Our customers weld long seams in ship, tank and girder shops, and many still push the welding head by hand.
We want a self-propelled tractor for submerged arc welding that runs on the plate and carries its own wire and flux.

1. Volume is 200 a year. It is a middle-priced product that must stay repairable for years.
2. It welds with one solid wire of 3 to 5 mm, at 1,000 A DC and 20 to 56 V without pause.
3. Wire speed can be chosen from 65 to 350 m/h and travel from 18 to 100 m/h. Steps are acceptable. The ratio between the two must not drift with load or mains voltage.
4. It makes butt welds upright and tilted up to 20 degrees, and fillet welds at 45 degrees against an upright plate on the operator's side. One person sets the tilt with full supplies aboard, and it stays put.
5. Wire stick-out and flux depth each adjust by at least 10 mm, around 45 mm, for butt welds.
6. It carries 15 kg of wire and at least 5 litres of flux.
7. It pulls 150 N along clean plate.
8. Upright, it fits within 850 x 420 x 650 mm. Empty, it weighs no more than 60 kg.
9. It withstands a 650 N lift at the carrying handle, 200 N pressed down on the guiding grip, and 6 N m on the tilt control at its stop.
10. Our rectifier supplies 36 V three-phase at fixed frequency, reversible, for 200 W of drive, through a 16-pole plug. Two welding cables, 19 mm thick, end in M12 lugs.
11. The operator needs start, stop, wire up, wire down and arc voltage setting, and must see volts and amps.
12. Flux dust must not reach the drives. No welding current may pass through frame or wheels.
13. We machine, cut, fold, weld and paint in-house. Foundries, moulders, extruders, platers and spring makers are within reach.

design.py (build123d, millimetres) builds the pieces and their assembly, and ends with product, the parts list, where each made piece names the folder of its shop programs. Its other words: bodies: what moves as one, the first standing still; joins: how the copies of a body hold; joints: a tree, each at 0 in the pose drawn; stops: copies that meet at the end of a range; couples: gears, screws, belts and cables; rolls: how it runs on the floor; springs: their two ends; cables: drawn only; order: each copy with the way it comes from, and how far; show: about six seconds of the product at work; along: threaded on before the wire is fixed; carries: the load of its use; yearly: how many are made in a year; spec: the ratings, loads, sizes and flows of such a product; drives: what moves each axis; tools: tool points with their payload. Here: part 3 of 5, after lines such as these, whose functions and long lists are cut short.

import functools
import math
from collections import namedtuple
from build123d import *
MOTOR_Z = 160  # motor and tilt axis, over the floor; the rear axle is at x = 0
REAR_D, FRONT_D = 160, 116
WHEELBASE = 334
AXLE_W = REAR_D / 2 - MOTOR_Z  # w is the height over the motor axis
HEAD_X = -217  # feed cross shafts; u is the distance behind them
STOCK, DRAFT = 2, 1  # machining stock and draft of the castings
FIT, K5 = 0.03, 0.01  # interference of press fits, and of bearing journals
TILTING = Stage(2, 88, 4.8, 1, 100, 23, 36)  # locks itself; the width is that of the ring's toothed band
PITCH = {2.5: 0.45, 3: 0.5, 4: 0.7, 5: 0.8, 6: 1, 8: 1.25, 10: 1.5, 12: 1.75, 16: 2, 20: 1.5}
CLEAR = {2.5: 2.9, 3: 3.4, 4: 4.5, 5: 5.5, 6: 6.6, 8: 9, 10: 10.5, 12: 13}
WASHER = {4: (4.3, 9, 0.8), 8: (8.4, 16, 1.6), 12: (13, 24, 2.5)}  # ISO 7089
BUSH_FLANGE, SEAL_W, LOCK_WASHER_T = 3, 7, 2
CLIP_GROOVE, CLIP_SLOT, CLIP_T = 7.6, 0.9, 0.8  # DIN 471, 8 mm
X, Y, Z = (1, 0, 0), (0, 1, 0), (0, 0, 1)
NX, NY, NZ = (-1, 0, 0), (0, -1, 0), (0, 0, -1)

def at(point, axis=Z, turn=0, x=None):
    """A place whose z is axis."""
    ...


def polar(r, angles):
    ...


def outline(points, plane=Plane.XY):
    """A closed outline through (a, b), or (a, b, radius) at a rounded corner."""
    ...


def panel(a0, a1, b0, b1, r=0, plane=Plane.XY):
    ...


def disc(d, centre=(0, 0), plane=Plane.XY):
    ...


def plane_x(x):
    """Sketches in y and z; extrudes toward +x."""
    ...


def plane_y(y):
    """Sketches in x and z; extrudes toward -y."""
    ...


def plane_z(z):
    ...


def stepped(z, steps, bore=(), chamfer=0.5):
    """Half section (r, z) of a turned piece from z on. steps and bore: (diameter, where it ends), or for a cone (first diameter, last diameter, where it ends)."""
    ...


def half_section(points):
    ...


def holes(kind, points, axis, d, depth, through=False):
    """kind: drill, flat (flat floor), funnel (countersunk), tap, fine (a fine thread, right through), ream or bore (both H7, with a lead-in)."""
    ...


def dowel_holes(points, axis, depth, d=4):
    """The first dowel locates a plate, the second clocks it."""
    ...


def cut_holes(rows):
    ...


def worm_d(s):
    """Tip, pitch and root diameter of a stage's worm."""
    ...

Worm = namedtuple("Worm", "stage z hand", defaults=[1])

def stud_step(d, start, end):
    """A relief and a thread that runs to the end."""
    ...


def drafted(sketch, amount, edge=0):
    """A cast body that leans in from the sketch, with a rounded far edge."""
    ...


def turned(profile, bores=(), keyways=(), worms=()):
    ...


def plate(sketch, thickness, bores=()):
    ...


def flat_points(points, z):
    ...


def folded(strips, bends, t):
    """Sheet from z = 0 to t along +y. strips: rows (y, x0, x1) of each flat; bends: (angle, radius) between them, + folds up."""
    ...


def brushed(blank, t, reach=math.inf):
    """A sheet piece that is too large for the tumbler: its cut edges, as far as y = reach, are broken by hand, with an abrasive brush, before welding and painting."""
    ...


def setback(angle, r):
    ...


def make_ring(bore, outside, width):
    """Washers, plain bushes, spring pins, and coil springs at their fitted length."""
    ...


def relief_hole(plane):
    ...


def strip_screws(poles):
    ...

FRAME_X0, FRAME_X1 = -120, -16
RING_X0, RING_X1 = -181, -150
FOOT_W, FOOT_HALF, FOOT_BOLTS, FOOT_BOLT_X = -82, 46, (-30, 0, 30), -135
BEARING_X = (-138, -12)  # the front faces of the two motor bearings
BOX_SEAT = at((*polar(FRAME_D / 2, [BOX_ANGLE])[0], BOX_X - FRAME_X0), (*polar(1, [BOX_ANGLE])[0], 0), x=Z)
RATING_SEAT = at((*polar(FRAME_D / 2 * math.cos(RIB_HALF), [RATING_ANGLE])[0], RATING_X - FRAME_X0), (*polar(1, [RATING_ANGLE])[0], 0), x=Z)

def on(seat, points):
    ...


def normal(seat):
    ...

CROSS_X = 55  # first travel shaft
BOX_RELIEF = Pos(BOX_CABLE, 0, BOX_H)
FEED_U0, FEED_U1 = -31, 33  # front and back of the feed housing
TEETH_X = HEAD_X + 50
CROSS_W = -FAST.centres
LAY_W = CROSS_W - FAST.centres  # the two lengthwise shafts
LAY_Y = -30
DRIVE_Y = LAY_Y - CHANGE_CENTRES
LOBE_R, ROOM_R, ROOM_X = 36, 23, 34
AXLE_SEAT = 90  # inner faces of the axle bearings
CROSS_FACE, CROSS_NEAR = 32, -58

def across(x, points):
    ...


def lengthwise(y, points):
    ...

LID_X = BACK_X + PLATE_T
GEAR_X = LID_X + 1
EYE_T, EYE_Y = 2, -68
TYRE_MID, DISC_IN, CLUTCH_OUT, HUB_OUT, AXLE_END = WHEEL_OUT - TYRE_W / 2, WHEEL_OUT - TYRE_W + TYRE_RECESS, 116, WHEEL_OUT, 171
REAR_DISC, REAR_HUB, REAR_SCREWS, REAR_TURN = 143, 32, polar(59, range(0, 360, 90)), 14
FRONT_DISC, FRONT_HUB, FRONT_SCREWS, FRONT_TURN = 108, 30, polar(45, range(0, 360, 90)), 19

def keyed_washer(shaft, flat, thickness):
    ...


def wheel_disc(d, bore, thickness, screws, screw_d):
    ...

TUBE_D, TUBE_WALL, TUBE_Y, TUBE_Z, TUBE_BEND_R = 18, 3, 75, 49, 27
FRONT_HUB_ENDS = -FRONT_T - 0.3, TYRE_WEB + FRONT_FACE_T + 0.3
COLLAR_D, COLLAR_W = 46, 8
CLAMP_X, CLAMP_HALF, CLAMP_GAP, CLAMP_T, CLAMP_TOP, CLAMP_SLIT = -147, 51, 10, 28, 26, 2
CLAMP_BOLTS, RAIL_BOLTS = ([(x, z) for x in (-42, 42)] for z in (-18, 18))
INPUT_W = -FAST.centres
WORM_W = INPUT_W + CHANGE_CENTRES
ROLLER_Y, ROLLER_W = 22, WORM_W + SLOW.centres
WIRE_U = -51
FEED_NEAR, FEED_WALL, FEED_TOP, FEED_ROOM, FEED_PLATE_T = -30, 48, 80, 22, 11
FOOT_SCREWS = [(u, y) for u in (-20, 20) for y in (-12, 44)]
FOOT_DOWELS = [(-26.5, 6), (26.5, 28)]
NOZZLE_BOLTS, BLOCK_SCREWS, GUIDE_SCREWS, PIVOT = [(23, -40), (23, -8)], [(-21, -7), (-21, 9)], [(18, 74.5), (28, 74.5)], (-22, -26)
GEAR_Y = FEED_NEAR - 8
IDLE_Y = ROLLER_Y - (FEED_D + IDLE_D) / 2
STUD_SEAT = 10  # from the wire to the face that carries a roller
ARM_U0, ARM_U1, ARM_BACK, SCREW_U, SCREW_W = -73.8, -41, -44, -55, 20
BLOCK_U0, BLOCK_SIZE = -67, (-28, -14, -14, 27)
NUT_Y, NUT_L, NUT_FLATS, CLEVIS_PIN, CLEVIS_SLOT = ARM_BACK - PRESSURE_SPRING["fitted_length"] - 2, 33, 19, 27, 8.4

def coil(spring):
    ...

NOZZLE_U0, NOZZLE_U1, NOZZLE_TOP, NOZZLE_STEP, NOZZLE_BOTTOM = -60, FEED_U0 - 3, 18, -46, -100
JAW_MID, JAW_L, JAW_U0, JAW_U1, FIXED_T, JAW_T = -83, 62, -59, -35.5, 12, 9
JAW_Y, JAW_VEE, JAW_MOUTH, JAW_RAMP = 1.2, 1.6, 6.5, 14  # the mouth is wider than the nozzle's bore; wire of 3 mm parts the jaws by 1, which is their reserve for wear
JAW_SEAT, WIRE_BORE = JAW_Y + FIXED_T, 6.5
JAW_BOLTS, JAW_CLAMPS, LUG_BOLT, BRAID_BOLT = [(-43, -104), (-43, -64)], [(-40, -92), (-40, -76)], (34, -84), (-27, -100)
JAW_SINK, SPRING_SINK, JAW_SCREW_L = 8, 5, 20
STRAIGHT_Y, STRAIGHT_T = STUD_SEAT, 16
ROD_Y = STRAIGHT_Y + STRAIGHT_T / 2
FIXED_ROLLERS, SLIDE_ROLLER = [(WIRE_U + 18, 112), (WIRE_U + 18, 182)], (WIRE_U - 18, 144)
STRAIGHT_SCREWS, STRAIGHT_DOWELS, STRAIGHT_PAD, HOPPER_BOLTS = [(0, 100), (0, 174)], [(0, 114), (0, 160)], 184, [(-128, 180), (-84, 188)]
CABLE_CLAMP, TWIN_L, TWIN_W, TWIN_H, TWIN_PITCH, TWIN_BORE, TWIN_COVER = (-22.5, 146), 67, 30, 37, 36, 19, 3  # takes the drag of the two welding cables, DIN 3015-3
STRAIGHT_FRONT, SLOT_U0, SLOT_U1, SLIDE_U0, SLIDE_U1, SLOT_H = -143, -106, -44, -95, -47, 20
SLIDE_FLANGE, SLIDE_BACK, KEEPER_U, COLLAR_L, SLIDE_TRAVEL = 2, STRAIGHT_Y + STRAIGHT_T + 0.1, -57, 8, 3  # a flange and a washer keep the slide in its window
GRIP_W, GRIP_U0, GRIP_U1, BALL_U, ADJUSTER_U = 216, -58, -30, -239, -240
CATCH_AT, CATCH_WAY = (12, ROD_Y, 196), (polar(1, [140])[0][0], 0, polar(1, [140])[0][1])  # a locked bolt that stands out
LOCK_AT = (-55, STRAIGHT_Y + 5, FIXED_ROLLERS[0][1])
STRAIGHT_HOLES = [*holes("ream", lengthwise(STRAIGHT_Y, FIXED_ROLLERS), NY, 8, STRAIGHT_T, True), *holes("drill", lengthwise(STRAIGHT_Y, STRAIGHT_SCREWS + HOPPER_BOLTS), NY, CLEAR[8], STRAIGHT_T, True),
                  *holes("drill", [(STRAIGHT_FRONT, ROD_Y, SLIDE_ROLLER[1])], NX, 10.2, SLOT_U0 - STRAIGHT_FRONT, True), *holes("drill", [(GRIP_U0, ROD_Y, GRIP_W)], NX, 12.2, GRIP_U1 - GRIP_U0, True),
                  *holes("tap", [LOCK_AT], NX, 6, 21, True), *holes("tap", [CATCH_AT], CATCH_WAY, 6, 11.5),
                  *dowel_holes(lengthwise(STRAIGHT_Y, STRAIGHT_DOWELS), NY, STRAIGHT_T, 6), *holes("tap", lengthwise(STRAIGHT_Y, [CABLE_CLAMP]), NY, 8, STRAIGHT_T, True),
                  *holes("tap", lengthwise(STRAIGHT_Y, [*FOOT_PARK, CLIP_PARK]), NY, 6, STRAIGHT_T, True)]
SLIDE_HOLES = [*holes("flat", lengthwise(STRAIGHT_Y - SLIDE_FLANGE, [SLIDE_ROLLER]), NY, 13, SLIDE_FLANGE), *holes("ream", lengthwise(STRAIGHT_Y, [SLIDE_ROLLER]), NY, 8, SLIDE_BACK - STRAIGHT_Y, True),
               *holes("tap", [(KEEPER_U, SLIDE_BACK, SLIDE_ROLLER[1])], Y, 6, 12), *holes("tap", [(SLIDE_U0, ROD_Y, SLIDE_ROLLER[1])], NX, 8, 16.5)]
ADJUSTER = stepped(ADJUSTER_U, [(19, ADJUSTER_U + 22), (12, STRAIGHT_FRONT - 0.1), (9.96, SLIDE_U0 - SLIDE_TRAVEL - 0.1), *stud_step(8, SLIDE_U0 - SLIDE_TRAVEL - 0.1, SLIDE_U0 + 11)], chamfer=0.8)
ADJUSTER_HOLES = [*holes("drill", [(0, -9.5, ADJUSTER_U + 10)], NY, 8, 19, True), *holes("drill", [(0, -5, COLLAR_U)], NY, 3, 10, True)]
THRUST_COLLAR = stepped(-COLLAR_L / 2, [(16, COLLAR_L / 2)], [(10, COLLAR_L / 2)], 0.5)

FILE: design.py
THRUST_COLLAR_HOLES = holes("drill", [(0, -8, 0)], NY, 3, 16, True)
GRIP_ROD = stepped(BALL_U - 17, [(10, BALL_U - 2.3), (7.8, BALL_U), (14, GRIP_U0), (12, GRIP_U1 + 12.5)], chamfer=0.8)


def make_straightener_plate():
    def catch(s):
        return CATCH_AT[0] + s * CATCH_WAY[2], CATCH_AT[2] - s * CATCH_WAY[0]

    side = [(28, 90, 4), (28, 203, 5), (*catch(9.5), 2), (*catch(-13), 3.2), (-8, 199, 2), (GRIP_U1, 199, 3.2), (GRIP_U1, 227, 3), (GRIP_U0, 227, 3), (GRIP_U0, 203, 3.2),
            (STRAIGHT_FRONT, 203, 6), (STRAIGHT_FRONT, 126, 6), (LOCK_AT[0], 126, 4), (LOCK_AT[0], 104, 6), (-45, 90, 6)]
    with BuildPart() as piece:
        extrude(outline(side, plane_y(STRAIGHT_Y)), STRAIGHT_T, dir=Y)
        extrude(panel(SLOT_U0, SLOT_U1, SLIDE_ROLLER[1] - SLOT_H / 2, SLIDE_ROLLER[1] + SLOT_H / 2, 2.2, plane_y(STRAIGHT_Y)), -STRAIGHT_T, mode=Mode.SUBTRACT)
        cut_holes(STRAIGHT_HOLES)
    return piece.part


def make_roller_slide():
    with BuildPart() as slide:
        for half, thickness in ((SLOT_H / 2 - 0.05, STRAIGHT_Y - SLIDE_BACK), (SLOT_H / 2 + 5, SLIDE_FLANGE)):
            extrude(panel(SLIDE_U0, SLIDE_U1, SLIDE_ROLLER[1] - half, SLIDE_ROLLER[1] + half, 2.5, plane_y(STRAIGHT_Y)), thickness)
        cut_holes(SLIDE_HOLES)
    return slide.part


def make_twin_half():
    with BuildPart() as half:
        extrude(panel(-TWIN_L / 2, TWIN_L / 2, -TWIN_W / 2, TWIN_W / 2, 2), TWIN_H / 2)
        for side in (-1, 1):
            extrude(disc(TWIN_BORE, (side * TWIN_PITCH / 2, TWIN_H / 2), Plane.XZ), TWIN_W, both=True, mode=Mode.SUBTRACT)
        extrude(disc(CLEAR[8]), TWIN_H, mode=Mode.SUBTRACT)
    return half.part


def make_twin_cover():
    return plate(panel(-TWIN_L / 2, TWIN_L / 2, -TWIN_W / 2, TWIN_W / 2, 2), TWIN_COVER, holes("drill", [(0, 0, TWIN_COVER)], Z, CLEAR[8], TWIN_COVER, True))


def make_thrust_collar():
    return turned(THRUST_COLLAR, THRUST_COLLAR_HOLES)


def make_adjuster():
    return turned(ADJUSTER, ADJUSTER_HOLES)


def make_grip_rod():
    return turned(GRIP_ROD)


def make_ball_knob():
    with BuildPart() as ball:
        with Locations((0, 0, 17)):
            Sphere(20)
        split(bisect_by=Plane.XY, keep=Keep.TOP)
        extrude(disc(10), 18, mode=Mode.SUBTRACT)
    return ball.part


# ---------------------------------------------------------------- upper bracket, tilt worm, guide post and reel
WEB_Y, WEB_HALF, PAD_Y, FOOT_TOP = -32, 9, -48, FEED_TOP + 6
TILT_U, TILT_W, LUG_IN, LUG_OUT = TEETH_X - HEAD_X, TILTING.centres, 36, 52
BRAKE_Z = LUG_OUT - STOCK  # the near lug is faced for the tilt worm's brake
REEL_U, REEL_W, REEL_SEAT = 329, 271, -21
POST_U, POST_FOOT, HANDLE_TOP, POST_SCREW_W, POST_BOSS = 162, 215, 246, 235, 15
PADS = [(29, 170), (120, 170), (196, 220), (248, 222), (305, 262)]
BRACKET_HOLES = [*holes("flat", flat_points(FOOT_SCREWS, FOOT_TOP + 4), Z, 20, 4), *holes("drill", flat_points(FOOT_SCREWS, FEED_TOP), NZ, CLEAR[8], FOOT_TOP - FEED_TOP, True),
                 *holes("ream", [(POST_U, WEB_Y, HANDLE_TOP)], Z, 10, HANDLE_TOP - POST_FOOT), *holes("tap", [(POST_U, WEB_Y - POST_BOSS, POST_SCREW_W)], NY, 5, POST_BOSS - 3.5, True),
                 *holes("ream", [(TILT_U, -LUG_OUT, TILT_W)], NY, 18, 2 * LUG_OUT, True), *holes("flat", [(TILT_U, -LUG_OUT - 0.5, TILT_W)], NY, 44, LUG_OUT + 0.5 - BRAKE_Z), *holes("tap", lengthwise(PAD_Y, PADS), NY, 6, 12),
                 *dowel_holes(flat_points(FOOT_DOWELS, FEED_TOP), NZ, FOOT_TOP + 4 - FEED_TOP), *holes("ream", lengthwise(STRAIGHT_Y, STRAIGHT_DOWELS), Y, 6, 8),
                 *holes("tap", lengthwise(STRAIGHT_Y, STRAIGHT_SCREWS), Y, 8, 16), *holes("tap", [(REEL_U, REEL_SEAT, REEL_W)], Y, 16, REEL_SEAT - WEB_Y + WEB_HALF, True)]
HAND_HOLE = [(49, 203, 3), (155, 203, 3), (155, HANDLE_TOP - 11, 6), (49, HANDLE_TOP - 11, 9)]
GAP_TOP = TILT_W + 16
RIM_ROOM_HALF, RIM_ROOM_TOP = 49, 85.5  # a step under the lugs lets the ring's rim pass


def worm_gap():
    return panel(TILT_U - 19, TILT_U + 23, -LUG_IN, LUG_IN, 6.5, plane_z(GAP_TOP))


def rim_room():
    return panel(RING_X0 - HEAD_X - 1, TILT_U + 23, -RIM_ROOM_HALF, RIM_ROOM_HALF, 6.5, plane_z(RIM_ROOM_TOP))


def bracket_casting():
    parting = plane_y(WEB_Y)
    web = outline([(-8, 84), (8, 84), (8, 136, 6), (36, 136, 6), (36, 104), (101, 104, 4), (101, 142, 6), (160, 142, 16), (185, 186, 16), (362, 250, 22), (346, 304, 22), (184, HANDLE_TOP, 20),
                   (32, HANDLE_TOP, 14), (32, 200, 4), (-8, 196, 8)], parting)
    block = panel(TILT_U - 18, TILT_U + 18, TILT_W - 15.5, TILT_W + 28, 5, parting)
    with BuildPart() as casting:
        for way in (-1, 1):
            add(drafted(web, way * WEB_HALF, 2))
        for way in (-1, 1):
            add(drafted(outline(HAND_HOLE, plane_y(WEB_Y + way * WEB_HALF)), way * WEB_HALF), mode=Mode.SUBTRACT)
        add(drafted(panel(FEED_U0, FEED_U1 + 8, FEED_TOP - 3, FOOT_TOP + 3.5, 2, parting), WEB_Y - 56))
        add(drafted(panel(-9.5, 9.5, FEED_TOP, STRAIGHT_PAD, 3, parting), WEB_Y - STRAIGHT_Y - STOCK))
        add(drafted(block, WEB_Y - LUG_OUT, 3))
        add(drafted(block, WEB_Y + LUG_OUT, 3))
        for point in PADS:
            add(drafted(disc(20, point, parting), WEB_Y - PAD_Y + STOCK))
        add(drafted(disc(12, (POST_U, POST_SCREW_W), parting), POST_BOSS))
        add(drafted(disc(40, (REEL_U, REEL_W), parting), WEB_Y - REEL_SEAT - STOCK))
    return casting.part


def make_upper_bracket():
    with BuildPart() as bracket:
        add(bracket_casting())
        extrude(panel(-40, 50, -40, 60, plane=plane_z(FEED_TOP)), -5, mode=Mode.SUBTRACT)
        extrude(worm_gap(), -40, mode=Mode.SUBTRACT)
        extrude(rim_room(), FEED_TOP - RIM_ROOM_TOP, mode=Mode.SUBTRACT)
        extrude(panel(-12, 12, FOOT_TOP + 4, STRAIGHT_PAD + 4, plane=plane_y(STRAIGHT_Y)), -3, mode=Mode.SUBTRACT)
        for point in PADS:
            extrude(disc(22, point, plane_y(PAD_Y)), 3, mode=Mode.SUBTRACT)
        extrude(disc(42, (REEL_U, REEL_W), plane_y(REEL_SEAT)), -3, mode=Mode.SUBTRACT)
        cut_holes(BRACKET_HOLES)
    return bracket.part


WORM_HALF, WORM_PIN, KNOB_Y = LUG_IN - BUSH_FLANGE - 0.1, 27, -86
TILT_WORMS = [Worm(TILTING, 0)]
WORM_HUB, WORM_TIP, WORM_END, WORM_CONE = 18, worm_d(TILTING)[0], TILTING.length / 2, 5  # the thread runs out on a cone at each end, which leaves it no feather edge
TILT_WORM = stepped(-WORM_HALF, [(WORM_HUB, -WORM_END), (WORM_HUB, WORM_TIP, WORM_CONE - WORM_END), (WORM_TIP, WORM_END - WORM_CONE), (WORM_TIP, WORM_HUB, WORM_END), (WORM_HUB, WORM_HALF)])
TILT_WORM_HOLES = [*holes("ream", [(0, 0, WORM_HALF)], Z, 12, 2 * WORM_HALF, True), *holes("drill", [(WORM_HUB / 2, 0, WORM_PIN)], X, 4, WORM_HUB, True)]
TILT_SHAFT = stepped(-LUG_OUT + 4, [(11.96, 9.5 - KNOB_Y)])
TILT_SHAFT_HOLES = holes("drill", [(6, 0, WORM_PIN), (6, 0, -KNOB_Y - 5)], X, 4, 12, True)
# A spring under the knob presses a lined washer on the near lug with 400 N; its 1.2 N m hold the head if the worm slips. A flat makes the washer turn with the shaft
BRAKE_T, BRAKE_FLAT = 3, 5
BRAKE_SPRING = dict(wire=3, outer=19, active_coils=3, free_length=26, fitted_length=-KNOB_Y - 10 - BRAKE_Z - 2 * BRAKE_T)


def make_tilt_worm():
    cone = [(WORM_HUB / 2, WORM_END), (WORM_TIP - WORM_HUB / 2, WORM_END - 2 * WORM_CONE), (WORM_TIP - WORM_HUB / 2, WORM_END + 1), (WORM_HUB / 2, WORM_END + 1)]
    with BuildPart() as worm:
        add(turned(TILT_WORM, TILT_WORM_HOLES, (), TILT_WORMS))
        for side in (-1, 1):
            revolve(half_section([(r, side * z) for r, z in cone]), Axis.Z, mode=Mode.SUBTRACT)
    return worm.part


def make_tilt_shaft():
    with BuildPart() as shaft:
        add(turned(TILT_SHAFT, TILT_SHAFT_HOLES))
        extrude(panel(BRAKE_FLAT, 10, -10, 10, plane=plane_z(BRAKE_Z + BRAKE_T - 1)), 50, mode=Mode.SUBTRACT)
    return shaft.part


def make_brake_lining():
    return wheel_disc(32, 12.4, BRAKE_T, [], 0)


def make_brake_washer():
    return keyed_washer(12, BRAKE_FLAT, BRAKE_T)


def make_brake_spring():
    return coil(BRAKE_SPRING)


POST_TOP, POST_HEAD, POST_HEAD_L, GUIDE_PINS = 350, 14, 58, (22, 49)
POST_SEAT = 16
POST = stepped(0, [(9.96, POST_TOP - POST_FOOT - POST_SEAT), (10 + FIT, POST_TOP - POST_FOOT)])
POST_HEAD_HOLES = [*holes("ream", [(0, 0, 0)], NZ, 10, 12), *holes("ream", [(0, -POST_HEAD / 2, z) for z in GUIDE_PINS], NY, 8, POST_HEAD, True)]
GUIDE_PIN = stepped(-4, [(15, 0), (8 + FIT, POST_HEAD), (7.92, POST_HEAD + 12.4), (CLIP_GROOVE, POST_HEAD + 12.4 + CLIP_SLOT), (7.92, POST_HEAD + 15)], chamfer=0.6)
GUIDE_ROLLER = [(11.5, 0), (12, 0.5), (12, 3.5), (10, 5.5), (10, 6.5), (12, 8.5), (12, 11.5), (11.5, 12), (4.05, 12), (4.05, 0)]


def make_guide_post():
    return turned(POST)


def make_post_head():
    half = POST_HEAD / 2
    with BuildPart() as head:
        extrude(outline([(-half, 0, 2), (half, 0, 2), (half, POST_HEAD_L, 6.5), (-half, POST_HEAD_L, 6.5)], plane_y(half)), POST_HEAD, dir=NY)
        cut_holes(POST_HEAD_HOLES)
    return head.part


def make_guide_pin():
    return turned(GUIDE_PIN)


def make_guide_roller():
    return turned(GUIDE_ROLLER)


# A closed cassette: the wire is wound in through the cover's opening and lies against the drum.
REEL_D, REEL_OPENING, REEL_DEPTH, REEL_BACK, REEL_T, REEL_BEND, REEL_LIP = 298, 200, 80, 66, 1.5, 4.5, 18
DRUM_R, DRUM_H, REEL_HUB_D, REEL_SCREWS = REEL_D / 2 - 2 * REEL_T - 0.1, REEL_DEPTH - REEL_T - REEL_BEND, 32, polar(23.5, range(45, 405, 90))
RIM_W, RIM_RISE, RIM_RUN = 3, 2, 4  # a raised rim stiffens the opening
DRUM_HOLES = holes("drill", flat_points(REEL_SCREWS, 0), NZ, CLEAR[5], REEL_T, True)
HUB_FACE, HUB_END, DRAG_Y = 24, REEL_BACK + 4, -13
REEL_HUB = stepped(REEL_BACK - HUB_END, [(REEL_HUB_D - 0.3, REEL_T), (60, REEL_T + 12), (36, REEL_BACK - HUB_FACE)], [(16.2, REEL_BACK - HUB_FACE)])  # insulates
REEL_HUB_HOLES = holes("tap", flat_points(REEL_SCREWS, REEL_T), NZ, 5, 12, True)
AXLE_FLAT, REEL_FLOAT = 6.5, 1  # a flat keeps the thrust washer from turning the drag nut; its end stops the washer, and so keeps a tilted reel off the bracket
FLAT_START = HUB_FACE - 3 - REEL_FLOAT - REEL_SEAT
REEL_AXLE = stepped(-20, [(16, -3), (13, 0), (28, 4), *stud_step(20, 4, 26), (15.96, HUB_END - REEL_SEAT), *stud_step(12, HUB_END - REEL_SEAT, HUB_END - REEL_SEAT + 17)], chamfer=1)
DRAG_NUT_D, DRAG_NUT_L = 38, 12
DRAG_NUT = stepped(0, [(DRAG_NUT_D, DRAG_NUT_L)], chamfer=1)
DRAG_NUT_HOLES = [*holes("tap", [(0, 0, DRAG_NUT_L)], Z, 20, DRAG_NUT_L, True), *holes("tap", [(DRAG_NUT_D / 2, 0, DRAG_NUT_L / 2)], X, 8, 10, True)]
DRAG_SPRING = dict(wire=2.5, outer=27, active_coils=3, free_length=32, fitted_length=HUB_FACE - 3 - DRAG_Y - DRAG_NUT_L)
LEVER_D, LEVER_START, LEVER_KNEE, LEVER_TIP, LEVER_BEND, LEVER_R, LEVER_LEAN = 8, 11.5, 46, 26, 20, 16, 2
LEVER_THREADS = 15, 9  # in the drag nut with its lock nut, and in the grip
LEVER_GRIP, LEVER_GRIP_HOLES = stepped(-9, [(16, 6)], chamfer=1), holes("tap", [(0, 0, -9)], NZ, LEVER_D, 9.5)


def rim_side(hole, inside):
    """From a cup's hole outward over its raised rim, on the outer (0) or inner (1) face."""
    r, shift = hole / 2 + RIM_W - inside * REEL_T * math.tan(math.atan2(RIM_RISE, RIM_RUN) / 2), inside * REEL_T
    return [(hole / 2, shift - RIM_RISE), (r, shift - RIM_RISE, 3 + (1 - inside) * REEL_T), (r + RIM_RUN, shift, 3 + inside * REEL_T)]


def spun_cup(r, height, hole, rim=False):
    outer, inner = (rim_side(hole, k) if rim else [(hole / 2, k * REEL_T)] for k in (0, 1))
    return turned([*outer, (r + REEL_T, 0, REEL_BEND + REEL_T), (r + REEL_T, height), (r, height), (r, REEL_T, REEL_BEND), *inner[::-1]])


def make_reel_drum():
    with BuildPart() as drum:
        add(spun_cup(DRUM_R, DRUM_H, REEL_HUB_D))
        cut_holes(DRUM_HOLES)
    return drum.part


def make_reel_cover():
    return brushed(spun_cup(REEL_D / 2 - REEL_T, REEL_LIP, REEL_OPENING, True), REEL_T)


def make_reel_hub():
    return turned(REEL_HUB, REEL_HUB_HOLES)


def make_reel_axle():
    with BuildPart() as axle:
        add(turned(REEL_AXLE))
        extrude(panel(AXLE_FLAT, 10, -10, 10, plane=plane_z(FLAT_START)), HUB_END - REEL_SEAT - FLAT_START, mode=Mode.SUBTRACT)
    return axle.part


def make_thrust_washer():
    return keyed_washer(16, AXLE_FLAT, 3)


def make_end_washer():
    return wheel_disc(32, 12.5, 3, [], 0)


def make_drag_nut():
    return turned(DRAG_NUT, DRAG_NUT_HOLES)


def make_drag_spring():
    return coil(DRAG_SPRING)


LEVER_END = (LEVER_KNEE + polar(LEVER_TIP, [-LEVER_BEND])[0][0], polar(LEVER_TIP, [-LEVER_BEND])[0][1], 0)


def make_drag_lever():
    with BuildPart() as lever:
        with BuildLine() as path:
            FilletPolyline((LEVER_START, 0, 0), (LEVER_KNEE, 0, 0), LEVER_END, radius=LEVER_R)
        with BuildSketch(plane_x(LEVER_START)):
            Circle(LEVER_D / 2)
        sweep(path=path.line)
    return lever.part


def make_lever_grip():
    return turned(LEVER_GRIP, LEVER_GRIP_HOLES)


# ---------------------------------------------------------------- hopper, 6 dm3; each wall has y downward and z inward
HOPPER_T = 1.2
HOPPER_U0, HOPPER_U1, HOPPER_Y0, HOPPER_Y1 = -199, -31, -169, -16
HOPPER_TOP, HOPPER_KNEE, HOPPER_FOLD, OUTLET_W = 340, 208, 138, -45
OUTLET_U0, OUTLET_U1, OUTLET_HALF, OUTLET_D = -138, -96, 19, 22
OUTLET_U, DROP, UPRIGHT = (OUTLET_U0 + OUTLET_U1) / 2, HOPPER_FOLD - OUTLET_W, HOPPER_TOP - HOPPER_FOLD
NEAR_LEAN, FAR_LEAN, FRONT_LEAN = (math.degrees(math.atan2(run, DROP)) for run in (-OUTLET_HALF - HOPPER_Y0, OUTLET_HALF - HOPPER_Y1, OUTLET_U0 - HOPPER_U0))
KNEE_LEAN = math.degrees(math.atan2(HOPPER_U1 - OUTLET_U1, HOPPER_KNEE - HOPPER_FOLD))
BAND_H, SIEVE_U, SIEVE_W = 12, HOPPER_U0 + 9, HOPPER_TOP - 6


def side_wall(lean, way):
    """way: 1 for the near wall, which folds inward, -1 for the far one."""
    back = setback(lean, HOPPER_T * (2 if way > 0 else 1))
    slant = DROP / math.cos(math.radians(lean)) - 2 * back - (way < 0) * HOPPER_T * math.tan(math.radians(lean))
    fold = UPRIGHT - back
    strips = [[(0, HOPPER_U0, HOPPER_U1), (HOPPER_TOP - HOPPER_KNEE, HOPPER_U0, HOPPER_U1), (fold - 0.5, HOPPER_U0, OUTLET_U1), (fold, HOPPER_U0, OUTLET_U1)],
              [(fold, HOPPER_U0, OUTLET_U1), (fold + slant + back, OUTLET_U0, OUTLET_U1)]]
    with BuildPart() as wall:
        add(folded([[(y, *sorted((way * a, way * b))) for y, a, b in rows] for rows in strips], [(way * lean, HOPPER_T)], HOPPER_T))
        cut_holes(holes("drill", [(way * SIEVE_U, HOPPER_TOP - SIEVE_W, HOPPER_T)], Z, CLEAR[4], HOPPER_T, True))
    return wall.part


def between(drop):
    """The inner faces of the near and far wall, so far under the fold."""
    near, far = math.radians(NEAR_LEAN), math.radians(FAR_LEAN)
    return HOPPER_Y0 + HOPPER_T / math.cos(near) + drop * math.tan(near), HOPPER_Y1 - HOPPER_T / math.cos(far) + max(drop - 0.8, 0) * math.tan(far)


INSIDE = (HOPPER_Y0 + HOPPER_T, HOPPER_Y1 - HOPPER_T)


def make_hopper_near_wall():
    return brushed(side_wall(NEAR_LEAN, 1), HOPPER_T)


def make_hopper_far_wall():
    return brushed(side_wall(FAR_LEAN, -1), HOPPER_T)

def hopper_front_blank():
    back = setback(FRONT_LEAN, 2 * HOPPER_T)
    fold, slant = UPRIGHT - back, DROP / math.cos(math.radians(FRONT_LEAN)) - back
    strips = [[(0, *INSIDE), (fold - 4, *INSIDE), (fold - 0.5, *between(0.5)), (fold, *between(0.5))], [(fold, *between(0.5)), (fold + slant, *between(DROP))]]
    return folded([[(y, -b, -a) for y, a, b in rows] for rows in strips], [(FRONT_LEAN, HOPPER_T)], HOPPER_T)


def make_hopper_front_wall():
    """Under the fold its edges lie in the welds."""
    return brushed(hopper_front_blank(), HOPPER_T, UPRIGHT - 5)


def hopper_rear_blank():
    outer, inner = setback(KNEE_LEAN, 2 * HOPPER_T), setback(KNEE_LEAN, HOPPER_T)
    knee = HOPPER_TOP - HOPPER_KNEE - outer
    fold = knee + (HOPPER_KNEE - HOPPER_FOLD) / math.cos(math.radians(KNEE_LEAN)) - outer - inner
    strips = [[(0, *INSIDE), (knee, *INSIDE)], [(knee, *INSIDE), (fold - 4, *INSIDE), (fold - 0.5, *between(0.5)), (fold, *between(0.5))], [(fold, *between(0.5)), (fold + DROP - inner, *between(DROP))]]
    return folded(strips, [(KNEE_LEAN, HOPPER_T), (-KNEE_LEAN, HOPPER_T)], HOPPER_T)


def make_hopper_rear_wall():
    return brushed(hopper_rear_blank(), HOPPER_T)


def channel(base, leg, x0, x1, t, r):
    """A U whose underside lies on z = 0 from y = 0 to base; outer sizes."""
    flat, rise = base - 2 * (r + t), leg - r - t
    strips = [[(0, x0, x1), (rise, x0, x1)], [(rise, x0, x1), (rise + flat, x0, x1)], [(rise + flat, x0, x1), (2 * rise + flat, x0, x1)]]
    return Pos(0, 0, leg) * Rot(-90, 0, 0) * folded(strips, [(90, r), (90, r)], t)


BAND_OUT = HOPPER_T + 0.8


def hopper_band_blank():
    with BuildPart() as band:
        add(channel(HOPPER_U1 - HOPPER_U0 + 2 * BAND_OUT, (HOPPER_Y1 - HOPPER_Y0) / 2 + HOPPER_T - 0.2, -BAND_H / 2, BAND_H / 2, HOPPER_T, 0.8))
        cut_holes(holes("drill", [(0, SIEVE_U - HOPPER_U0 + BAND_OUT, HOPPER_T)], Z, CLEAR[4], HOPPER_T, True))
    return band.part


def make_hopper_band():
    return brushed(hopper_band_blank(), HOPPER_T)


# The sieve lifts out by its rear lip; its front lip lies on the two screws in the rim, and its floor on a pin
SIEVE_U0, SIEVE_L, SIEVE_H, SIEVE_PLAY, SIEVE_SLOTS, SIEVE_PITCH, SIEVE_LIP, SIEVE_GRIP = SIEVE_U + 5, 150, 20, 0.5, 12, 11.5, 8.5, 12
SIEVE_B = INSIDE[1] - INSIDE[0] - 2 * SIEVE_PLAY


def sieve_lip(rise, reach, way):
    half = SIEVE_B / 2 - 2 * HOPPER_T - 2
    return folded([[(a, -half, half), (b, -half, half)] for a, b in ((-1, 0), (0, rise), (rise, rise + reach))], [(90, HOPPER_T), (way * 90, HOPPER_T)], HOPPER_T)


def make_sieve():
    rest = SIEVE_W + 2 - HOPPER_TOP + SIEVE_H
    with BuildPart() as sieve:
        add(channel(SIEVE_B, SIEVE_H, 0, SIEVE_L, HOPPER_T, HOPPER_T))
        add(Pos(0, SIEVE_B / 2) * Rot(0, 0, 90) * sieve_lip(rest - 3 * HOPPER_T, SIEVE_LIP, -1))
        add(Pos(SIEVE_L, SIEVE_B / 2) * Rot(0, 0, -90) * sieve_lip(SIEVE_H - 4 * HOPPER_T, SIEVE_GRIP, 1))
        with BuildSketch():
            with Locations((SIEVE_L / 2, SIEVE_B / 2)):
                with GridLocations(SIEVE_PITCH, 62, SIEVE_SLOTS, 2):
                    SlotOverall(56, 5, rotation=90)
        extrude(amount=HOPPER_T, mode=Mode.SUBTRACT)
    return sieve.part


HOPPER_PAD, HOPPER_PAD_T = (-160, -72, 167, 235), 4  # spreads the bosses' load over the wall
HOPPER_BOSS_L = STRAIGHT_Y - HOPPER_Y1 - HOPPER_PAD_T
HOPPER_BOSS = stepped(0, [(18, HOPPER_BOSS_L)])
HOPPER_BOSS_HOLES = holes("tap", [(0, 0, HOPPER_BOSS_L)], Z, 8, 16.5)
# A spring on a screw that stands in the gate draws it up against the outlet plate, so that it takes 9 N to move; the ends of the screw's slot are its stops
GATE_T, GATE_W, GATE_TRAVEL, GATE_STUD, GATE_TAIL, OUTLET_T = 2, 32, 23, 54, 14, 3
GATE_SPRING = dict(wire=0.8, outer=6.5, active_coils=4, free_length=12, fitted_length=8)
GATE_TOP, GATE_SEAT = OUTLET_W - OUTLET_T, GATE_T + OUTLET_T + WASHER[4][2]
GATE_HOLES = holes("tap", [(0, GATE_STUD, GATE_T)], Z, 4, GATE_T, True)
# The spout slides in its neck, and its level mouth sets the depth of the flux, from 54 down to 38; the thumb screw bears in a groove, whose ends are the stops
NECK_H, NECK_ROOF, SPOUT_DROP, SPOUT_SCREW_Z, SPOUT_GROOVE = 36, 4, 16, -24, 1
SPOUT_D, SPOUT_WALL, SPOUT_LEAN, SPOUT_DOWN, SPOUT_OUT = 34, 2, 45, 42, 17
NECK = stepped(-NECK_H, [(42, 0)], [(SPOUT_D + 0.4, -NECK_ROOF), (OUTLET_D, 0)], 0.4)
NECK_HOLES = holes("tap", [(-21, 0, SPOUT_SCREW_Z)], NX, 4, 4.5, True)
STAY_T, STAY_STUD_W = 2, 68


def make_hopper_pad():
    return plate(panel(*HOPPER_PAD, 6), HOPPER_PAD_T)


def make_hopper_boss():
    return turned(HOPPER_BOSS, HOPPER_BOSS_HOLES)


def make_outlet_plate():
    half = [(21, 21, 1.5), (-23, 21, 1.5), (-23, 8, 3), (-GATE_STUD - 6, 8, 6)]
    with BuildSketch() as face:
        add(outline(half + [(u, -y, r) for u, y, r in half[::-1]]))
        Circle(OUTLET_D / 2, mode=Mode.SUBTRACT)
        with Locations((GATE_TRAVEL / 2 - GATE_STUD, 0)):
            SlotOverall(GATE_TRAVEL + 4.2, CLEAR[4], mode=Mode.SUBTRACT)
    return plate(face.sketch, OUTLET_T)


def make_outlet_neck():
    with BuildPart() as neck:
        add(turned(NECK, NECK_HOLES))
        extrude(panel(-25, 25, -GATE_W / 2 - 0.2, GATE_W / 2 + 0.2), -GATE_T - 0.2, mode=Mode.SUBTRACT)
    return neck.part


def make_flux_gate():
    """y runs toward the front, from the middle of the outlet."""
    half, end = GATE_W / 2, GATE_STUD + 7
    strips = [[(-GATE_TAIL, -half + 3, half - 3), (3 - GATE_TAIL, -half, half), (end, -half, half)], [(end, -half, half), (end + 3, -half, half), (end + 12, -6, 6)]]
    with BuildPart() as gate:
        add(folded(strips, [(-90, GATE_T)], GATE_T))
        cut_holes(holes("drill", [(0, 0, GATE_T)], Z, OUTLET_D - 2, GATE_T, True) + GATE_HOLES)
    return gate.part


def make_gate_spring():
    return coil(GATE_SPRING)


def mitred_tube(length, lean, foot=0):
    """One leg of an elbow of that lean. foot: the mitre of its other end."""
    with BuildPart() as tube:
        add(Pos(0, 0, -SPOUT_D) * make_ring(SPOUT_D - 2 * SPOUT_WALL, SPOUT_D, length + 2 * SPOUT_D))
        for z, mitre, keep in ((length, lean / 2, Keep.BOTTOM), (0, foot, Keep.TOP)):
            split(bisect_by=Plane((0, 0, z), z_dir=(math.tan(math.radians(mitre)), 0, 1)), keep=keep)
    return tube.part


def spout_groove():
    with BuildSketch(plane_x(SPOUT_GROOVE - SPOUT_D / 2)) as groove:
        with Locations((0, -SPOUT_SCREW_Z - NECK_ROOF - SPOUT_DROP / 2)):
            SlotOverall(SPOUT_DROP + 4.2, CLEAR[4], rotation=90)
    return groove.sketch


def make_spout_stub():
    with BuildPart() as stub:
        add(mitred_tube(SPOUT_DOWN, SPOUT_LEAN))
        extrude(spout_groove(), -SPOUT_GROOVE, mode=Mode.SUBTRACT)
    return stub.part


def make_spout_chute():
    return mitred_tube(SPOUT_OUT, SPOUT_LEAN, SPOUT_LEAN)


STAY_BOTTOM, STAY_LEVEL = 2, BLOCK_SIZE[3] + 1


def make_hopper_stay():
    """From the pressure block up, forward, and up along the hopper; z = 0 lies on the block."""
    half, first = 7, STAY_LEVEL - STAY_BOTTOM - STAY_T
    second = first + BLOCK_U0 - OUTLET_U1 - 4 * STAY_T
    third = second + STAY_STUD_W + 8 - STAY_LEVEL - 2 * STAY_T + STAY_T
    with BuildPart() as stay:
        add(folded([[(a, -half, half), (b, -half, half)] for a, b in ((0, first), (first, second), (second, third))], [(90, STAY_T), (-90, STAY_T)], STAY_T))
        cut_holes([*holes("drill", [(0, BLOCK_SCREWS[1][1] - STAY_BOTTOM, STAY_T)], Z, CLEAR[6], STAY_T, True),
                   *holes("drill", [(0, STAY_STUD_W - STAY_BOTTOM, BLOCK_U0 - OUTLET_U1)], Z, 8, STAY_T, True)])
    return stay.part


def make_weld_stud():
    return turned([(0, 0), (3.75, 0), (3.75, 1), (3, 1), (3, 9.4), (2.4, 10), (0, 10)])


# ---------------------------------------------------------------- fillet set, carried on the back of the straightener plate
# For a fillet weld the head is tilted 45 degrees, nozzle to the near side, and the near tube is drawn out. The foot takes the place of the jaws,
# and the long spout that of the short one, turned 40 degrees outward; the tube goes back with its rear sleeve in the front half of its clamp, and so clears both.
# The arc then lies 197 from the middle, beyond the clutch knob, with a stick-out of 31 to 50 and 30 of flux over it.
# The crank in the wire's way presses the wire against the tip, which passes the current into it.
CRANK, CRANK_W, FILLET_TOP, FILLET_NEAR, FILLET_U1 = 10, -104, -68, -7, NOZZLE_U1 - 0.5
SOCKET_OUT, SOCKET_HALF, TIP_THREAD = 18, 10, 12
TIP_D, TIP_L, TIP_NOSE, TIP_FLATS, TIP_FLATS_L, TIP_FLATS_Z, TIP_WAY, TIP_BORE, TIP_BORE_L = 16, 92, 20, 14, 12, 14, 5.5, 4.4, 42  # bored for wire of 4 mm; a second tip in the box is bored 5.4 for wire of 5 mm
FILLET_LEAN, FILLET_DOWN, FILLET_OUT = 20, 38, 118
P_CLIP_T, P_CLIP_W, P_CLIP_REACH, P_CLIP_END = 1, 15, 24, 32
TIP_SEAT = Pos(WIRE_U, 0, CRANK_W) * Rot(180 - CRANK, 0, 0) * Pos(0, 0, SOCKET_OUT)
FILLET_FOOT_HOLES = [*holes("drill", lengthwise(FILLET_NEAR, JAW_CLAMPS), NY, CLEAR[6], JAW_SEAT - FILLET_NEAR, True),
                     *holes("tap", on(TIP_SEAT, [(0, 0)]), normal(TIP_SEAT), 12, TIP_THREAD + 3), *holes("funnel", [(WIRE_U, 0, FILLET_TOP)], Z, WIRE_BORE, FILLET_TOP - CRANK_W + 2, True)]
FILLET_TIP = stepped(-TIP_THREAD, [(12, -1.5 * PITCH[12]), (12 - 1.4 * PITCH[12], 0), (TIP_D, TIP_L - TIP_NOSE), (TIP_D, 10, TIP_L - 1), (10, TIP_L)])
FILLET_TIP_HOLES = [*holes("funnel", [(0, 0, -TIP_THREAD)], NZ, TIP_WAY, TIP_THREAD + TIP_L - TIP_BORE_L), *holes("drill", [(0, 0, TIP_L)], Z, TIP_BORE, TIP_BORE_L, True)]


def make_fillet_foot():
    far, near = (p[1:] for p in on(TIP_SEAT, [(0, -SOCKET_HALF), (0, SOCKET_HALF)]))
    side = [(FILLET_NEAR, FILLET_TOP, 2), (JAW_SEAT, FILLET_TOP), (JAW_SEAT, CRANK_W, 8), far, near, (FILLET_NEAR, NOZZLE_BOTTOM, 8)]
    with BuildPart() as foot:
        extrude(outline(side, plane_x(NOZZLE_U0)), FILLET_U1 - NOZZLE_U0, dir=X)
        cut_holes(FILLET_FOOT_HOLES)
    return foot.part


def make_fillet_tip():
    with BuildPart() as tip:
        add(turned(FILLET_TIP, FILLET_TIP_HOLES))
        for turn in (0, 180):
            extrude(Rot(0, 0, turn) * panel(TIP_FLATS / 2, TIP_D, -TIP_D, TIP_D, plane=plane_z(TIP_FLATS_Z)), TIP_FLATS_L / 2, both=True, mode=Mode.SUBTRACT)
    return tip.part


def make_fillet_stub():
    return mitred_tube(FILLET_DOWN, FILLET_LEAN)


def make_fillet_chute():
    return mitred_tube(FILLET_OUT, FILLET_LEAN)


def make_spout_clip():
    centre = (0, SPOUT_D / 2 + P_CLIP_T)
    with BuildPart() as clip:
        extrude(disc(SPOUT_D + 2 * P_CLIP_T, centre, Plane.XZ), P_CLIP_W / 2, both=True)
        extrude(outline([(0, -P_CLIP_W / 2), (P_CLIP_END, -P_CLIP_W / 2, 6), (P_CLIP_END, P_CLIP_W / 2, 6), (0, P_CLIP_W / 2)]), 2 * P_CLIP_T, dir=Z)
        extrude(disc(SPOUT_D, centre, Plane.XZ), P_CLIP_W, both=True, mode=Mode.SUBTRACT)
        extrude(disc(6.4, (P_CLIP_REACH, 0)), 2 * P_CLIP_T, mode=Mode.SUBTRACT)
    return clip.part


# ---------------------------------------------------------------- panel: z looks at the operator, from the back of the face plates
FACE_Y, FACE_T, TRAY_T, PANEL_BOTTOM, PANEL_SEAM = -108, 2, 1.5, 298, -38
TRAY_DEPTH = PAD_Y - FACE_Y
BUTTON_PLATE, METER_PLATE = (207, 66), (215, 174)
BUTTON_CENTRE = (PANEL_SEAM - BUTTON_PLATE[0] / 2, PANEL_BOTTOM + BUTTON_PLATE[1] / 2)
METER_CENTRE = (PANEL_SEAM + METER_PLATE[0] / 2, PANEL_BOTTOM + METER_PLATE[1] / 2)
BUTTON_POSTS, METER_POSTS = [(x, y) for x in (-96, 96) for y in (-24, 24)] + [(0, 0)], [(x, y) for x in (-97, 97) for y in (-77, 77)]
BUTTONS, METERS, DIAL, EARTH = [(46 * k - 69, 0) for k in range(4)], [(-49, 33), (49, 33)], (0, -41), (-42, -41)
METER_STUDS, METER_BODY, METER_H = [(x, y) for x in (-32, 32) for y in (-32, 32)], 62, 12
STRIPS = {12: (45, -56), 3: (-25, -56)}  # by their poles: control wires, motor phases
SOCKET, SOCKET_D, SOCKET_L = (METER_PLATE[0] / 2, -25, 32), 35, 28  # flush in the rear wall, so that plug and cable trail 45 clear of the reel
SOCKET_PINS = polar(10.5, range(0, 360, 30)) + polar(4.5, range(0, 360, 90))
LINK_Z, LINK_D, LEAD_OUT, WAY_DEPTH = 331, 20, 72, -42
TRAY_RELIEF = at((LEAD_OUT, -BUTTON_PLATE[1] / 2, TRAY_DEPTH + WAY_DEPTH - 3), NY)
DIAL_R, DIAL_SWEEP, DIAL_SET = 22, 280, 50
PANEL_POST = stepped(0, [(8, TRAY_DEPTH - TRAY_T)], chamfer=0.3)
PANEL_POST_HOLES = holes("tap", [(0, 0, 0)], NZ, 4, 9) + holes("tap", [(0, 0, TRAY_DEPTH - TRAY_T)], Z, 4, 9)


def pads_of(centre, pads):
    return [(HEAD_X + u - centre[0], MOTOR_Z + w - centre[1]) for u, w in pads]


def tray(size, back_holes, wall_holes):
    """A tray that stands on z = 0. Its rim stays 0.3 under the face plate."""
    edge, rise = 2 * TRAY_T, TRAY_DEPTH - 0.3 - 2 * TRAY_T
    with BuildPart() as box:
        extrude(panel(edge - size[0] / 2, size[0] / 2 - edge, edge - size[1] / 2, size[1] / 2 - edge), TRAY_T)
        for k in range(4):
            half, out, wing = size[k % 2] / 2 - edge, size[1 - k % 2] / 2 - edge, (edge - 0.1, TRAY_T - 0.2)[k % 2]
            wall = [(out, -half, half), (out + 1, -half, half), (out + 1, -half - wing, half + wing), (out + rise, -half - wing, half + wing)]
            add(Rot(0, 0, 90 * k) * folded([[(out - 1, -half, half), (out, -half, half)], wall], [(90, TRAY_T)], TRAY_T))
        cut_holes([h for points, d in back_holes for h in holes("drill", flat_points(points, TRAY_T), Z, d, TRAY_T, True)] + wall_holes)
    return box.part


def make_button_tray():
    with BuildPart() as box:
        add(tray(BUTTON_PLATE, [(BUTTON_POSTS, CLEAR[4]), (pads_of(BUTTON_CENTRE, PADS[:2]), CLEAR[6])],
                 holes("drill", [(BUTTON_PLATE[0] / 2, LINK_Z - BUTTON_CENTRE[1], TRAY_DEPTH + WAY_DEPTH)], X, LINK_D, TRAY_T, True)))
        extrude(relief_hole(Plane(TRAY_RELIEF)), -TRAY_T, mode=Mode.SUBTRACT)
    return box.part


def make_meter_tray():
    strips = [(x + step, y) for poles, (x, y) in STRIPS.items() for step in strip_screws(poles)]
    return tray(METER_PLATE, [(METER_POSTS, CLEAR[4]), (pads_of(METER_CENTRE, PADS[2:]), CLEAR[6]), (strips, CLEAR[2.5])],
                holes("drill", [SOCKET], X, SOCKET_D + 0.5, TRAY_T, True) + holes("drill", [(-METER_PLATE[0] / 2, LINK_Z - METER_CENTRE[1], TRAY_DEPTH + WAY_DEPTH)], NX, LINK_D, TRAY_T, True))


def face_plate(size, rows):
    return plate(panel(0.1 - size[0] / 2, size[0] / 2 - 0.1, -size[1] / 2, size[1] / 2, 1.5), FACE_T, [h for points, d in rows for h in holes("drill", flat_points(points, FACE_T), Z, d, FACE_T, True)])


def make_button_plate():
    return face_plate(BUTTON_PLATE, [(BUTTON_POSTS, CLEAR[4]), (BUTTONS, 30.5)])


def meter_plate_blank():
    studs = [(x + a, y + b) for x, y in METERS for a, b in METER_STUDS]
    return face_plate(METER_PLATE, [([*METER_POSTS, EARTH], CLEAR[4]), (METERS, METER_BODY + 1), (studs, CLEAR[3]), ([DIAL], 8.3)])


def dial_ticks():
    angles = [90 - DIAL_SWEEP / 2 + DIAL_SWEEP * k / 10 for k in range(11)]
    return [[(DIAL[0] + x, DIAL[1] + y) for r in (DIAL_R - 1.5, DIAL_R + 2.5) for x, y in polar(r, [a])] for a in angles]


def make_meter_plate():
    with BuildPart() as face:
        add(meter_plate_blank())
        with BuildSketch(plane_z(FACE_T)):
            for (x0, y0), (x1, y1) in dial_ticks():
                with Locations(((x0 + x1) / 2, (y0 + y1) / 2)):
                    Rectangle(4, 0.3, rotation=math.degrees(math.atan2(y1 - y0, x1 - x0)))
        extrude(amount=-0.3, mode=Mode.SUBTRACT)
    return face.part


def make_panel_post():
    return turned(PANEL_POST, PANEL_POST_HOLES)


METER_WINDOW, METER_PIVOT = (-35, 35, -10, 35), (0, -18)


def make_meter_case():
    with BuildPart() as case:
        extrude(panel(-40, 40, -40, 40, 3), METER_H)
        fillet(case.faces().sort_by(Axis.Z)[-1].edges(), 1.5)
        extrude(panel(*METER_WINDOW, 2, plane_z(METER_H)), -3, mode=Mode.SUBTRACT)
        extrude(disc(7, (0, -28), plane_z(METER_H)), 0.8)
        extrude(panel(-3, 3, -28.4, -27.6, plane=plane_z(METER_H)), 0.8, mode=Mode.SUBTRACT)
        extrude(outline([(-11.5, -10), (-10, -10), (-28, 10), (-28.5, 9.6)], plane_z(METER_H - 1.6)), 0.5, dir=Z)
        extrude(disc(METER_BODY), -30)
        for point in METER_STUDS:
            extrude(disc(3, point), -8)
        for x in (-15, 15):
            extrude(disc(4, (x, 0), plane_z(-30)), -8)
    return case.part


def make_meter_dial():
    with BuildPart() as dial:
        extrude(panel(*METER_WINDOW, 2, plane_z(METER_H - 3)), 1)
        with BuildSketch(plane_z(METER_H - 2)):
            with Locations(METER_PIVOT):
                with PolarLocations(41, 11, 48, 84, endpoint=True):
                    Rectangle(4, 0.5)
        extrude(amount=-0.3, mode=Mode.SUBTRACT)
    return dial.part


def make_button_body():
    with BuildPart() as body:
        revolve(half_section([(0, -40), (14, -40), (14, -14), (15, -14), (15, 0), (17.5, 0), (17.5, 9, 2), (12.2, 9), (12.2, -2), (0, -2)]), Axis.Z)
        for y in (-8, 8):
            extrude(disc(5, (0, y), plane_z(-40)), -3)
    return body.part


def make_button_cap():
    return turned([(0, 2), (12, 2), (12, 9.5, 1), (0, 8.5)])


def make_potentiometer():
    with BuildPart() as body:
        revolve(half_section([(0, -12), (12, -12), (12, 0), (4, 0), (4, 7), (3.03, 7), (3.03, -4), (0, -4)]), Axis.Z)
        for x in (-6, 0, 6):
            extrude(panel(x - 1.5, x + 1.5, -18, -10, plane=plane_z(-8)), 0.8)
    return body.part


def make_potentiometer_shaft():
    return turned(stepped(-4, [(6, 17)]))


def make_pointer_knob():
    with BuildPart() as knob:
        revolve(half_section([(0, 0), (11, 0), (10, 16, 2), (0, 16)]), Axis.Z)
        extrude(outline([(23, 0, 1), (0, 7), (-20, 3, 1), (-20, -3, 1), (0, -7)]), 13, dir=Z)
        extrude(disc(16), 5, mode=Mode.SUBTRACT)
        extrude(disc(6), 14, mode=Mode.SUBTRACT)
    return knob.part


def make_socket():
    with BuildPart() as socket:
        revolve(half_section(stepped(-SOCKET_L, [(30, -14), (SOCKET_D, 0), (40, 3)], [(0, -12), (28, 3)])), Axis.Z)
        for point in SOCKET_PINS:
            extrude(disc(2, point, plane_z(-12)), 8)
    return socket.part


# ---------------------------------------------------------------- places
FLIP = Rot(180, 0, 0)
SIDES = (-1, 1)  # near, far
MOTOR, TRAVEL, HEAD = at((0, 0, MOTOR_Z), X), Pos(0, 0, MOTOR_Z), Pos(HEAD_X, 0, MOTOR_Z)
FRAME = MOTOR * Pos(0, 0, FRAME_X0)
BOX, RATING = FRAME * BOX_SEAT, FRAME * RATING_SEAT
CROSS, AXLE_AT = TRAVEL * at((CROSS_X, 0, CROSS_W), NY, x=Z), TRAVEL * at((0, 0, AXLE_W), Y, x=Z)
LAY, DRIVE = (TRAVEL * at((0, y, LAY_W), X, x=Z) for y in (LAY_Y, DRIVE_Y))
INPUT, SECOND = (HEAD * at((0, 0, w), NY, x=Z) for w in (INPUT_W, WORM_W))
ROLLER, TILTER = HEAD * at((0, ROLLER_Y, ROLLER_W), NX, x=Z), HEAD * at((TILT_U, 0, TILT_W), NY, x=NZ)
GEARS = [LAY * Pos(0, 0, GEAR_X), INPUT * Pos(0, 0, -GEAR_Y), DRIVE * Pos(0, 0, GEAR_X), SECOND * Pos(0, 0, -GEAR_Y)]
TRUNNION_AT, SEAL_CAP = HEAD * at((FEED_U1, 0, 0), X), HEAD * at((FEED_U0, ROLLER_Y, ROLLER_W), NX)
CLUTCHES = [at((0, s * (AXLE_SEAT + 12), REAR_D / 2), (0, s, 0), x=Z) for s in SIDES]
REARS = [at((0, s * DISC_IN, REAR_D / 2), (0, s, 0), REAR_TURN) for s in SIDES]
FRONTS = [at((-WHEELBASE, s * DISC_IN, FRONT_D / 2), (0, s, 0), FRONT_TURN) for s in SIDES]
COLLARS = [p * Pos(0, 0, z) * Rot(0, 0, 90 * s - FRONT_TURN) for s, p in zip(SIDES, FRONTS) for z in (FRONT_HUB_ENDS[0] - 0.1 - COLLAR_W, FRONT_HUB_ENDS[1] + 0.1)]
CLAMPS, BAR = [Pos(CLAMP_X, s * TUBE_Y, TUBE_Z) for s in SIDES], Pos(FOOT_BOLT_X, 0, MOTOR_Z + FOOT_W)
EYE = TRAVEL * at((LID_X, -34, LAY_W - LOBE_R - EYE_T), Z, x=NX)
STUDS = [HEAD * at((WIRE_U - STUD_SEAT, IDLE_Y, ROLLER_W), X), *[HEAD * at(p, NY) for p in lengthwise(STRAIGHT_Y, [*FIXED_ROLLERS, SLIDE_ROLLER])]]
PRESSURE, ADJUST = HEAD * at((SCREW_U, NUT_Y, SCREW_W), NY), HEAD * at((0, ROD_Y, SLIDE_ROLLER[1]), X, x=Z)
POST_HEAD_W = POST_TOP - 12
PINS = [HEAD * at((POST_U, WEB_Y - POST_HEAD / 2, POST_HEAD_W + z), Y) for z in GUIDE_PINS]
REEL = HEAD * at((REEL_U, REEL_BACK, REEL_W), NY)
DRAG = HEAD * at((REEL_U, DRAG_Y, REEL_W), Y, -LEVER_LEAN, Z)
LEVER = DRAG * Pos(0, 0, DRAG_NUT_L / 2)
LEVER_WAY = (*polar(1, [-LEVER_BEND])[0], 0)
GATE = HEAD * at((OUTLET_U, 0, GATE_TOP - GATE_T), Z, x=Y)
NECK_AT = HEAD * Pos(OUTLET_U, 0, GATE_TOP)
CHUTE_WAY = (math.sin(math.radians(SPOUT_LEAN)), 0, -math.cos(math.radians(SPOUT_LEAN)))
SIEVE_SEATS = [HEAD * at((SIEVE_U, y, SIEVE_W), way) for y, way in ((HOPPER_Y0 - HOPPER_T, NY), (HOPPER_Y1 + HOPPER_T, Y))]
STAY_Y = BLOCK_SCREWS[1][0]
BUTTON_FACE, METER_FACE = (at((x, FACE_Y, z), NY) for x, z in (BUTTON_CENTRE, METER_CENTRE))
POSTS = [face * Pos(*p) for face, points in ((BUTTON_FACE, BUTTON_POSTS), (METER_FACE, METER_POSTS)) for p in points]
BUTTON_SEATS, METER_SEATS = [BUTTON_FACE * Pos(*p, FACE_T) for p in BUTTONS], [METER_FACE * Pos(*p, FACE_T) for p in METERS]
POT, SOCKET_AT = METER_FACE * Pos(*DIAL), METER_FACE * Pos(0, 0, -TRAY_DEPTH) * at(SOCKET, X)
STRIP_AT, BOX_STRIP = {poles: METER_FACE * Pos(*point, TRAY_T - TRAY_DEPTH) for poles, point in STRIPS.items()}, BOX * Rot(0, 0, 90)
STRIP_SEATS = [place * Pos(x, 0, 0) for poles, place in (*STRIP_AT.items(), (3, BOX_STRIP)) for x in strip_screws(poles)]
RELIEFS, WAY_Y = [BOX * BOX_RELIEF, BUTTON_FACE * Pos(0, 0, -TRAY_DEPTH) * TRAY_RELIEF], FACE_Y - WAY_DEPTH


def up(z, places):
    return [p * Pos(0, 0, z) for p in places]


def seats(frame, points, axis=Z):
    return [frame * at(p, axis) for p in points]


MOTOR_BEARINGS = [MOTOR * Pos(0, 0, x) for x in BEARING_X]
SHAFT_BEARINGS = [CROSS * Pos(0, 0, 6 - CROSS_FACE), CROSS * Pos(0, 0, -CROSS_NEAR - 8), *up(-FEED_WALL - 8, [INPUT, SECOND]), *up(-FEED_NEAR, [INPUT, SECOND])]
CLAMP_SEATS = [p for clamp in CLAMPS for p in seats(clamp, lengthwise(-CLAMP_T / 2, CLAMP_BOLTS), NY)]
RAIL_SEATS = [p for s, clamp in zip(SIDES, CLAMPS) for p in seats(clamp, lengthwise(s * CLAMP_T / 2, RAIL_BOLTS), (0, s, 0))]
NOZZLE_SEATS, JAW_SEATS = seats(HEAD, across(NOZZLE_U0, NOZZLE_BOLTS), NX), seats(HEAD, lengthwise(JAW_Y - JAW_T + SPRING_SINK, JAW_BOLTS), NY)
BRAID_SEATS = [HEAD * at(lengthwise(JAW_Y + s * t, [BRAID_BOLT])[0], (0, s, 0)) for s, t in zip(SIDES, (JAW_T, FIXED_T))]
JAW_CLAMP_SEATS = seats(HEAD, lengthwise(JAW_Y + JAW_SINK, JAW_CLAMPS), NY)
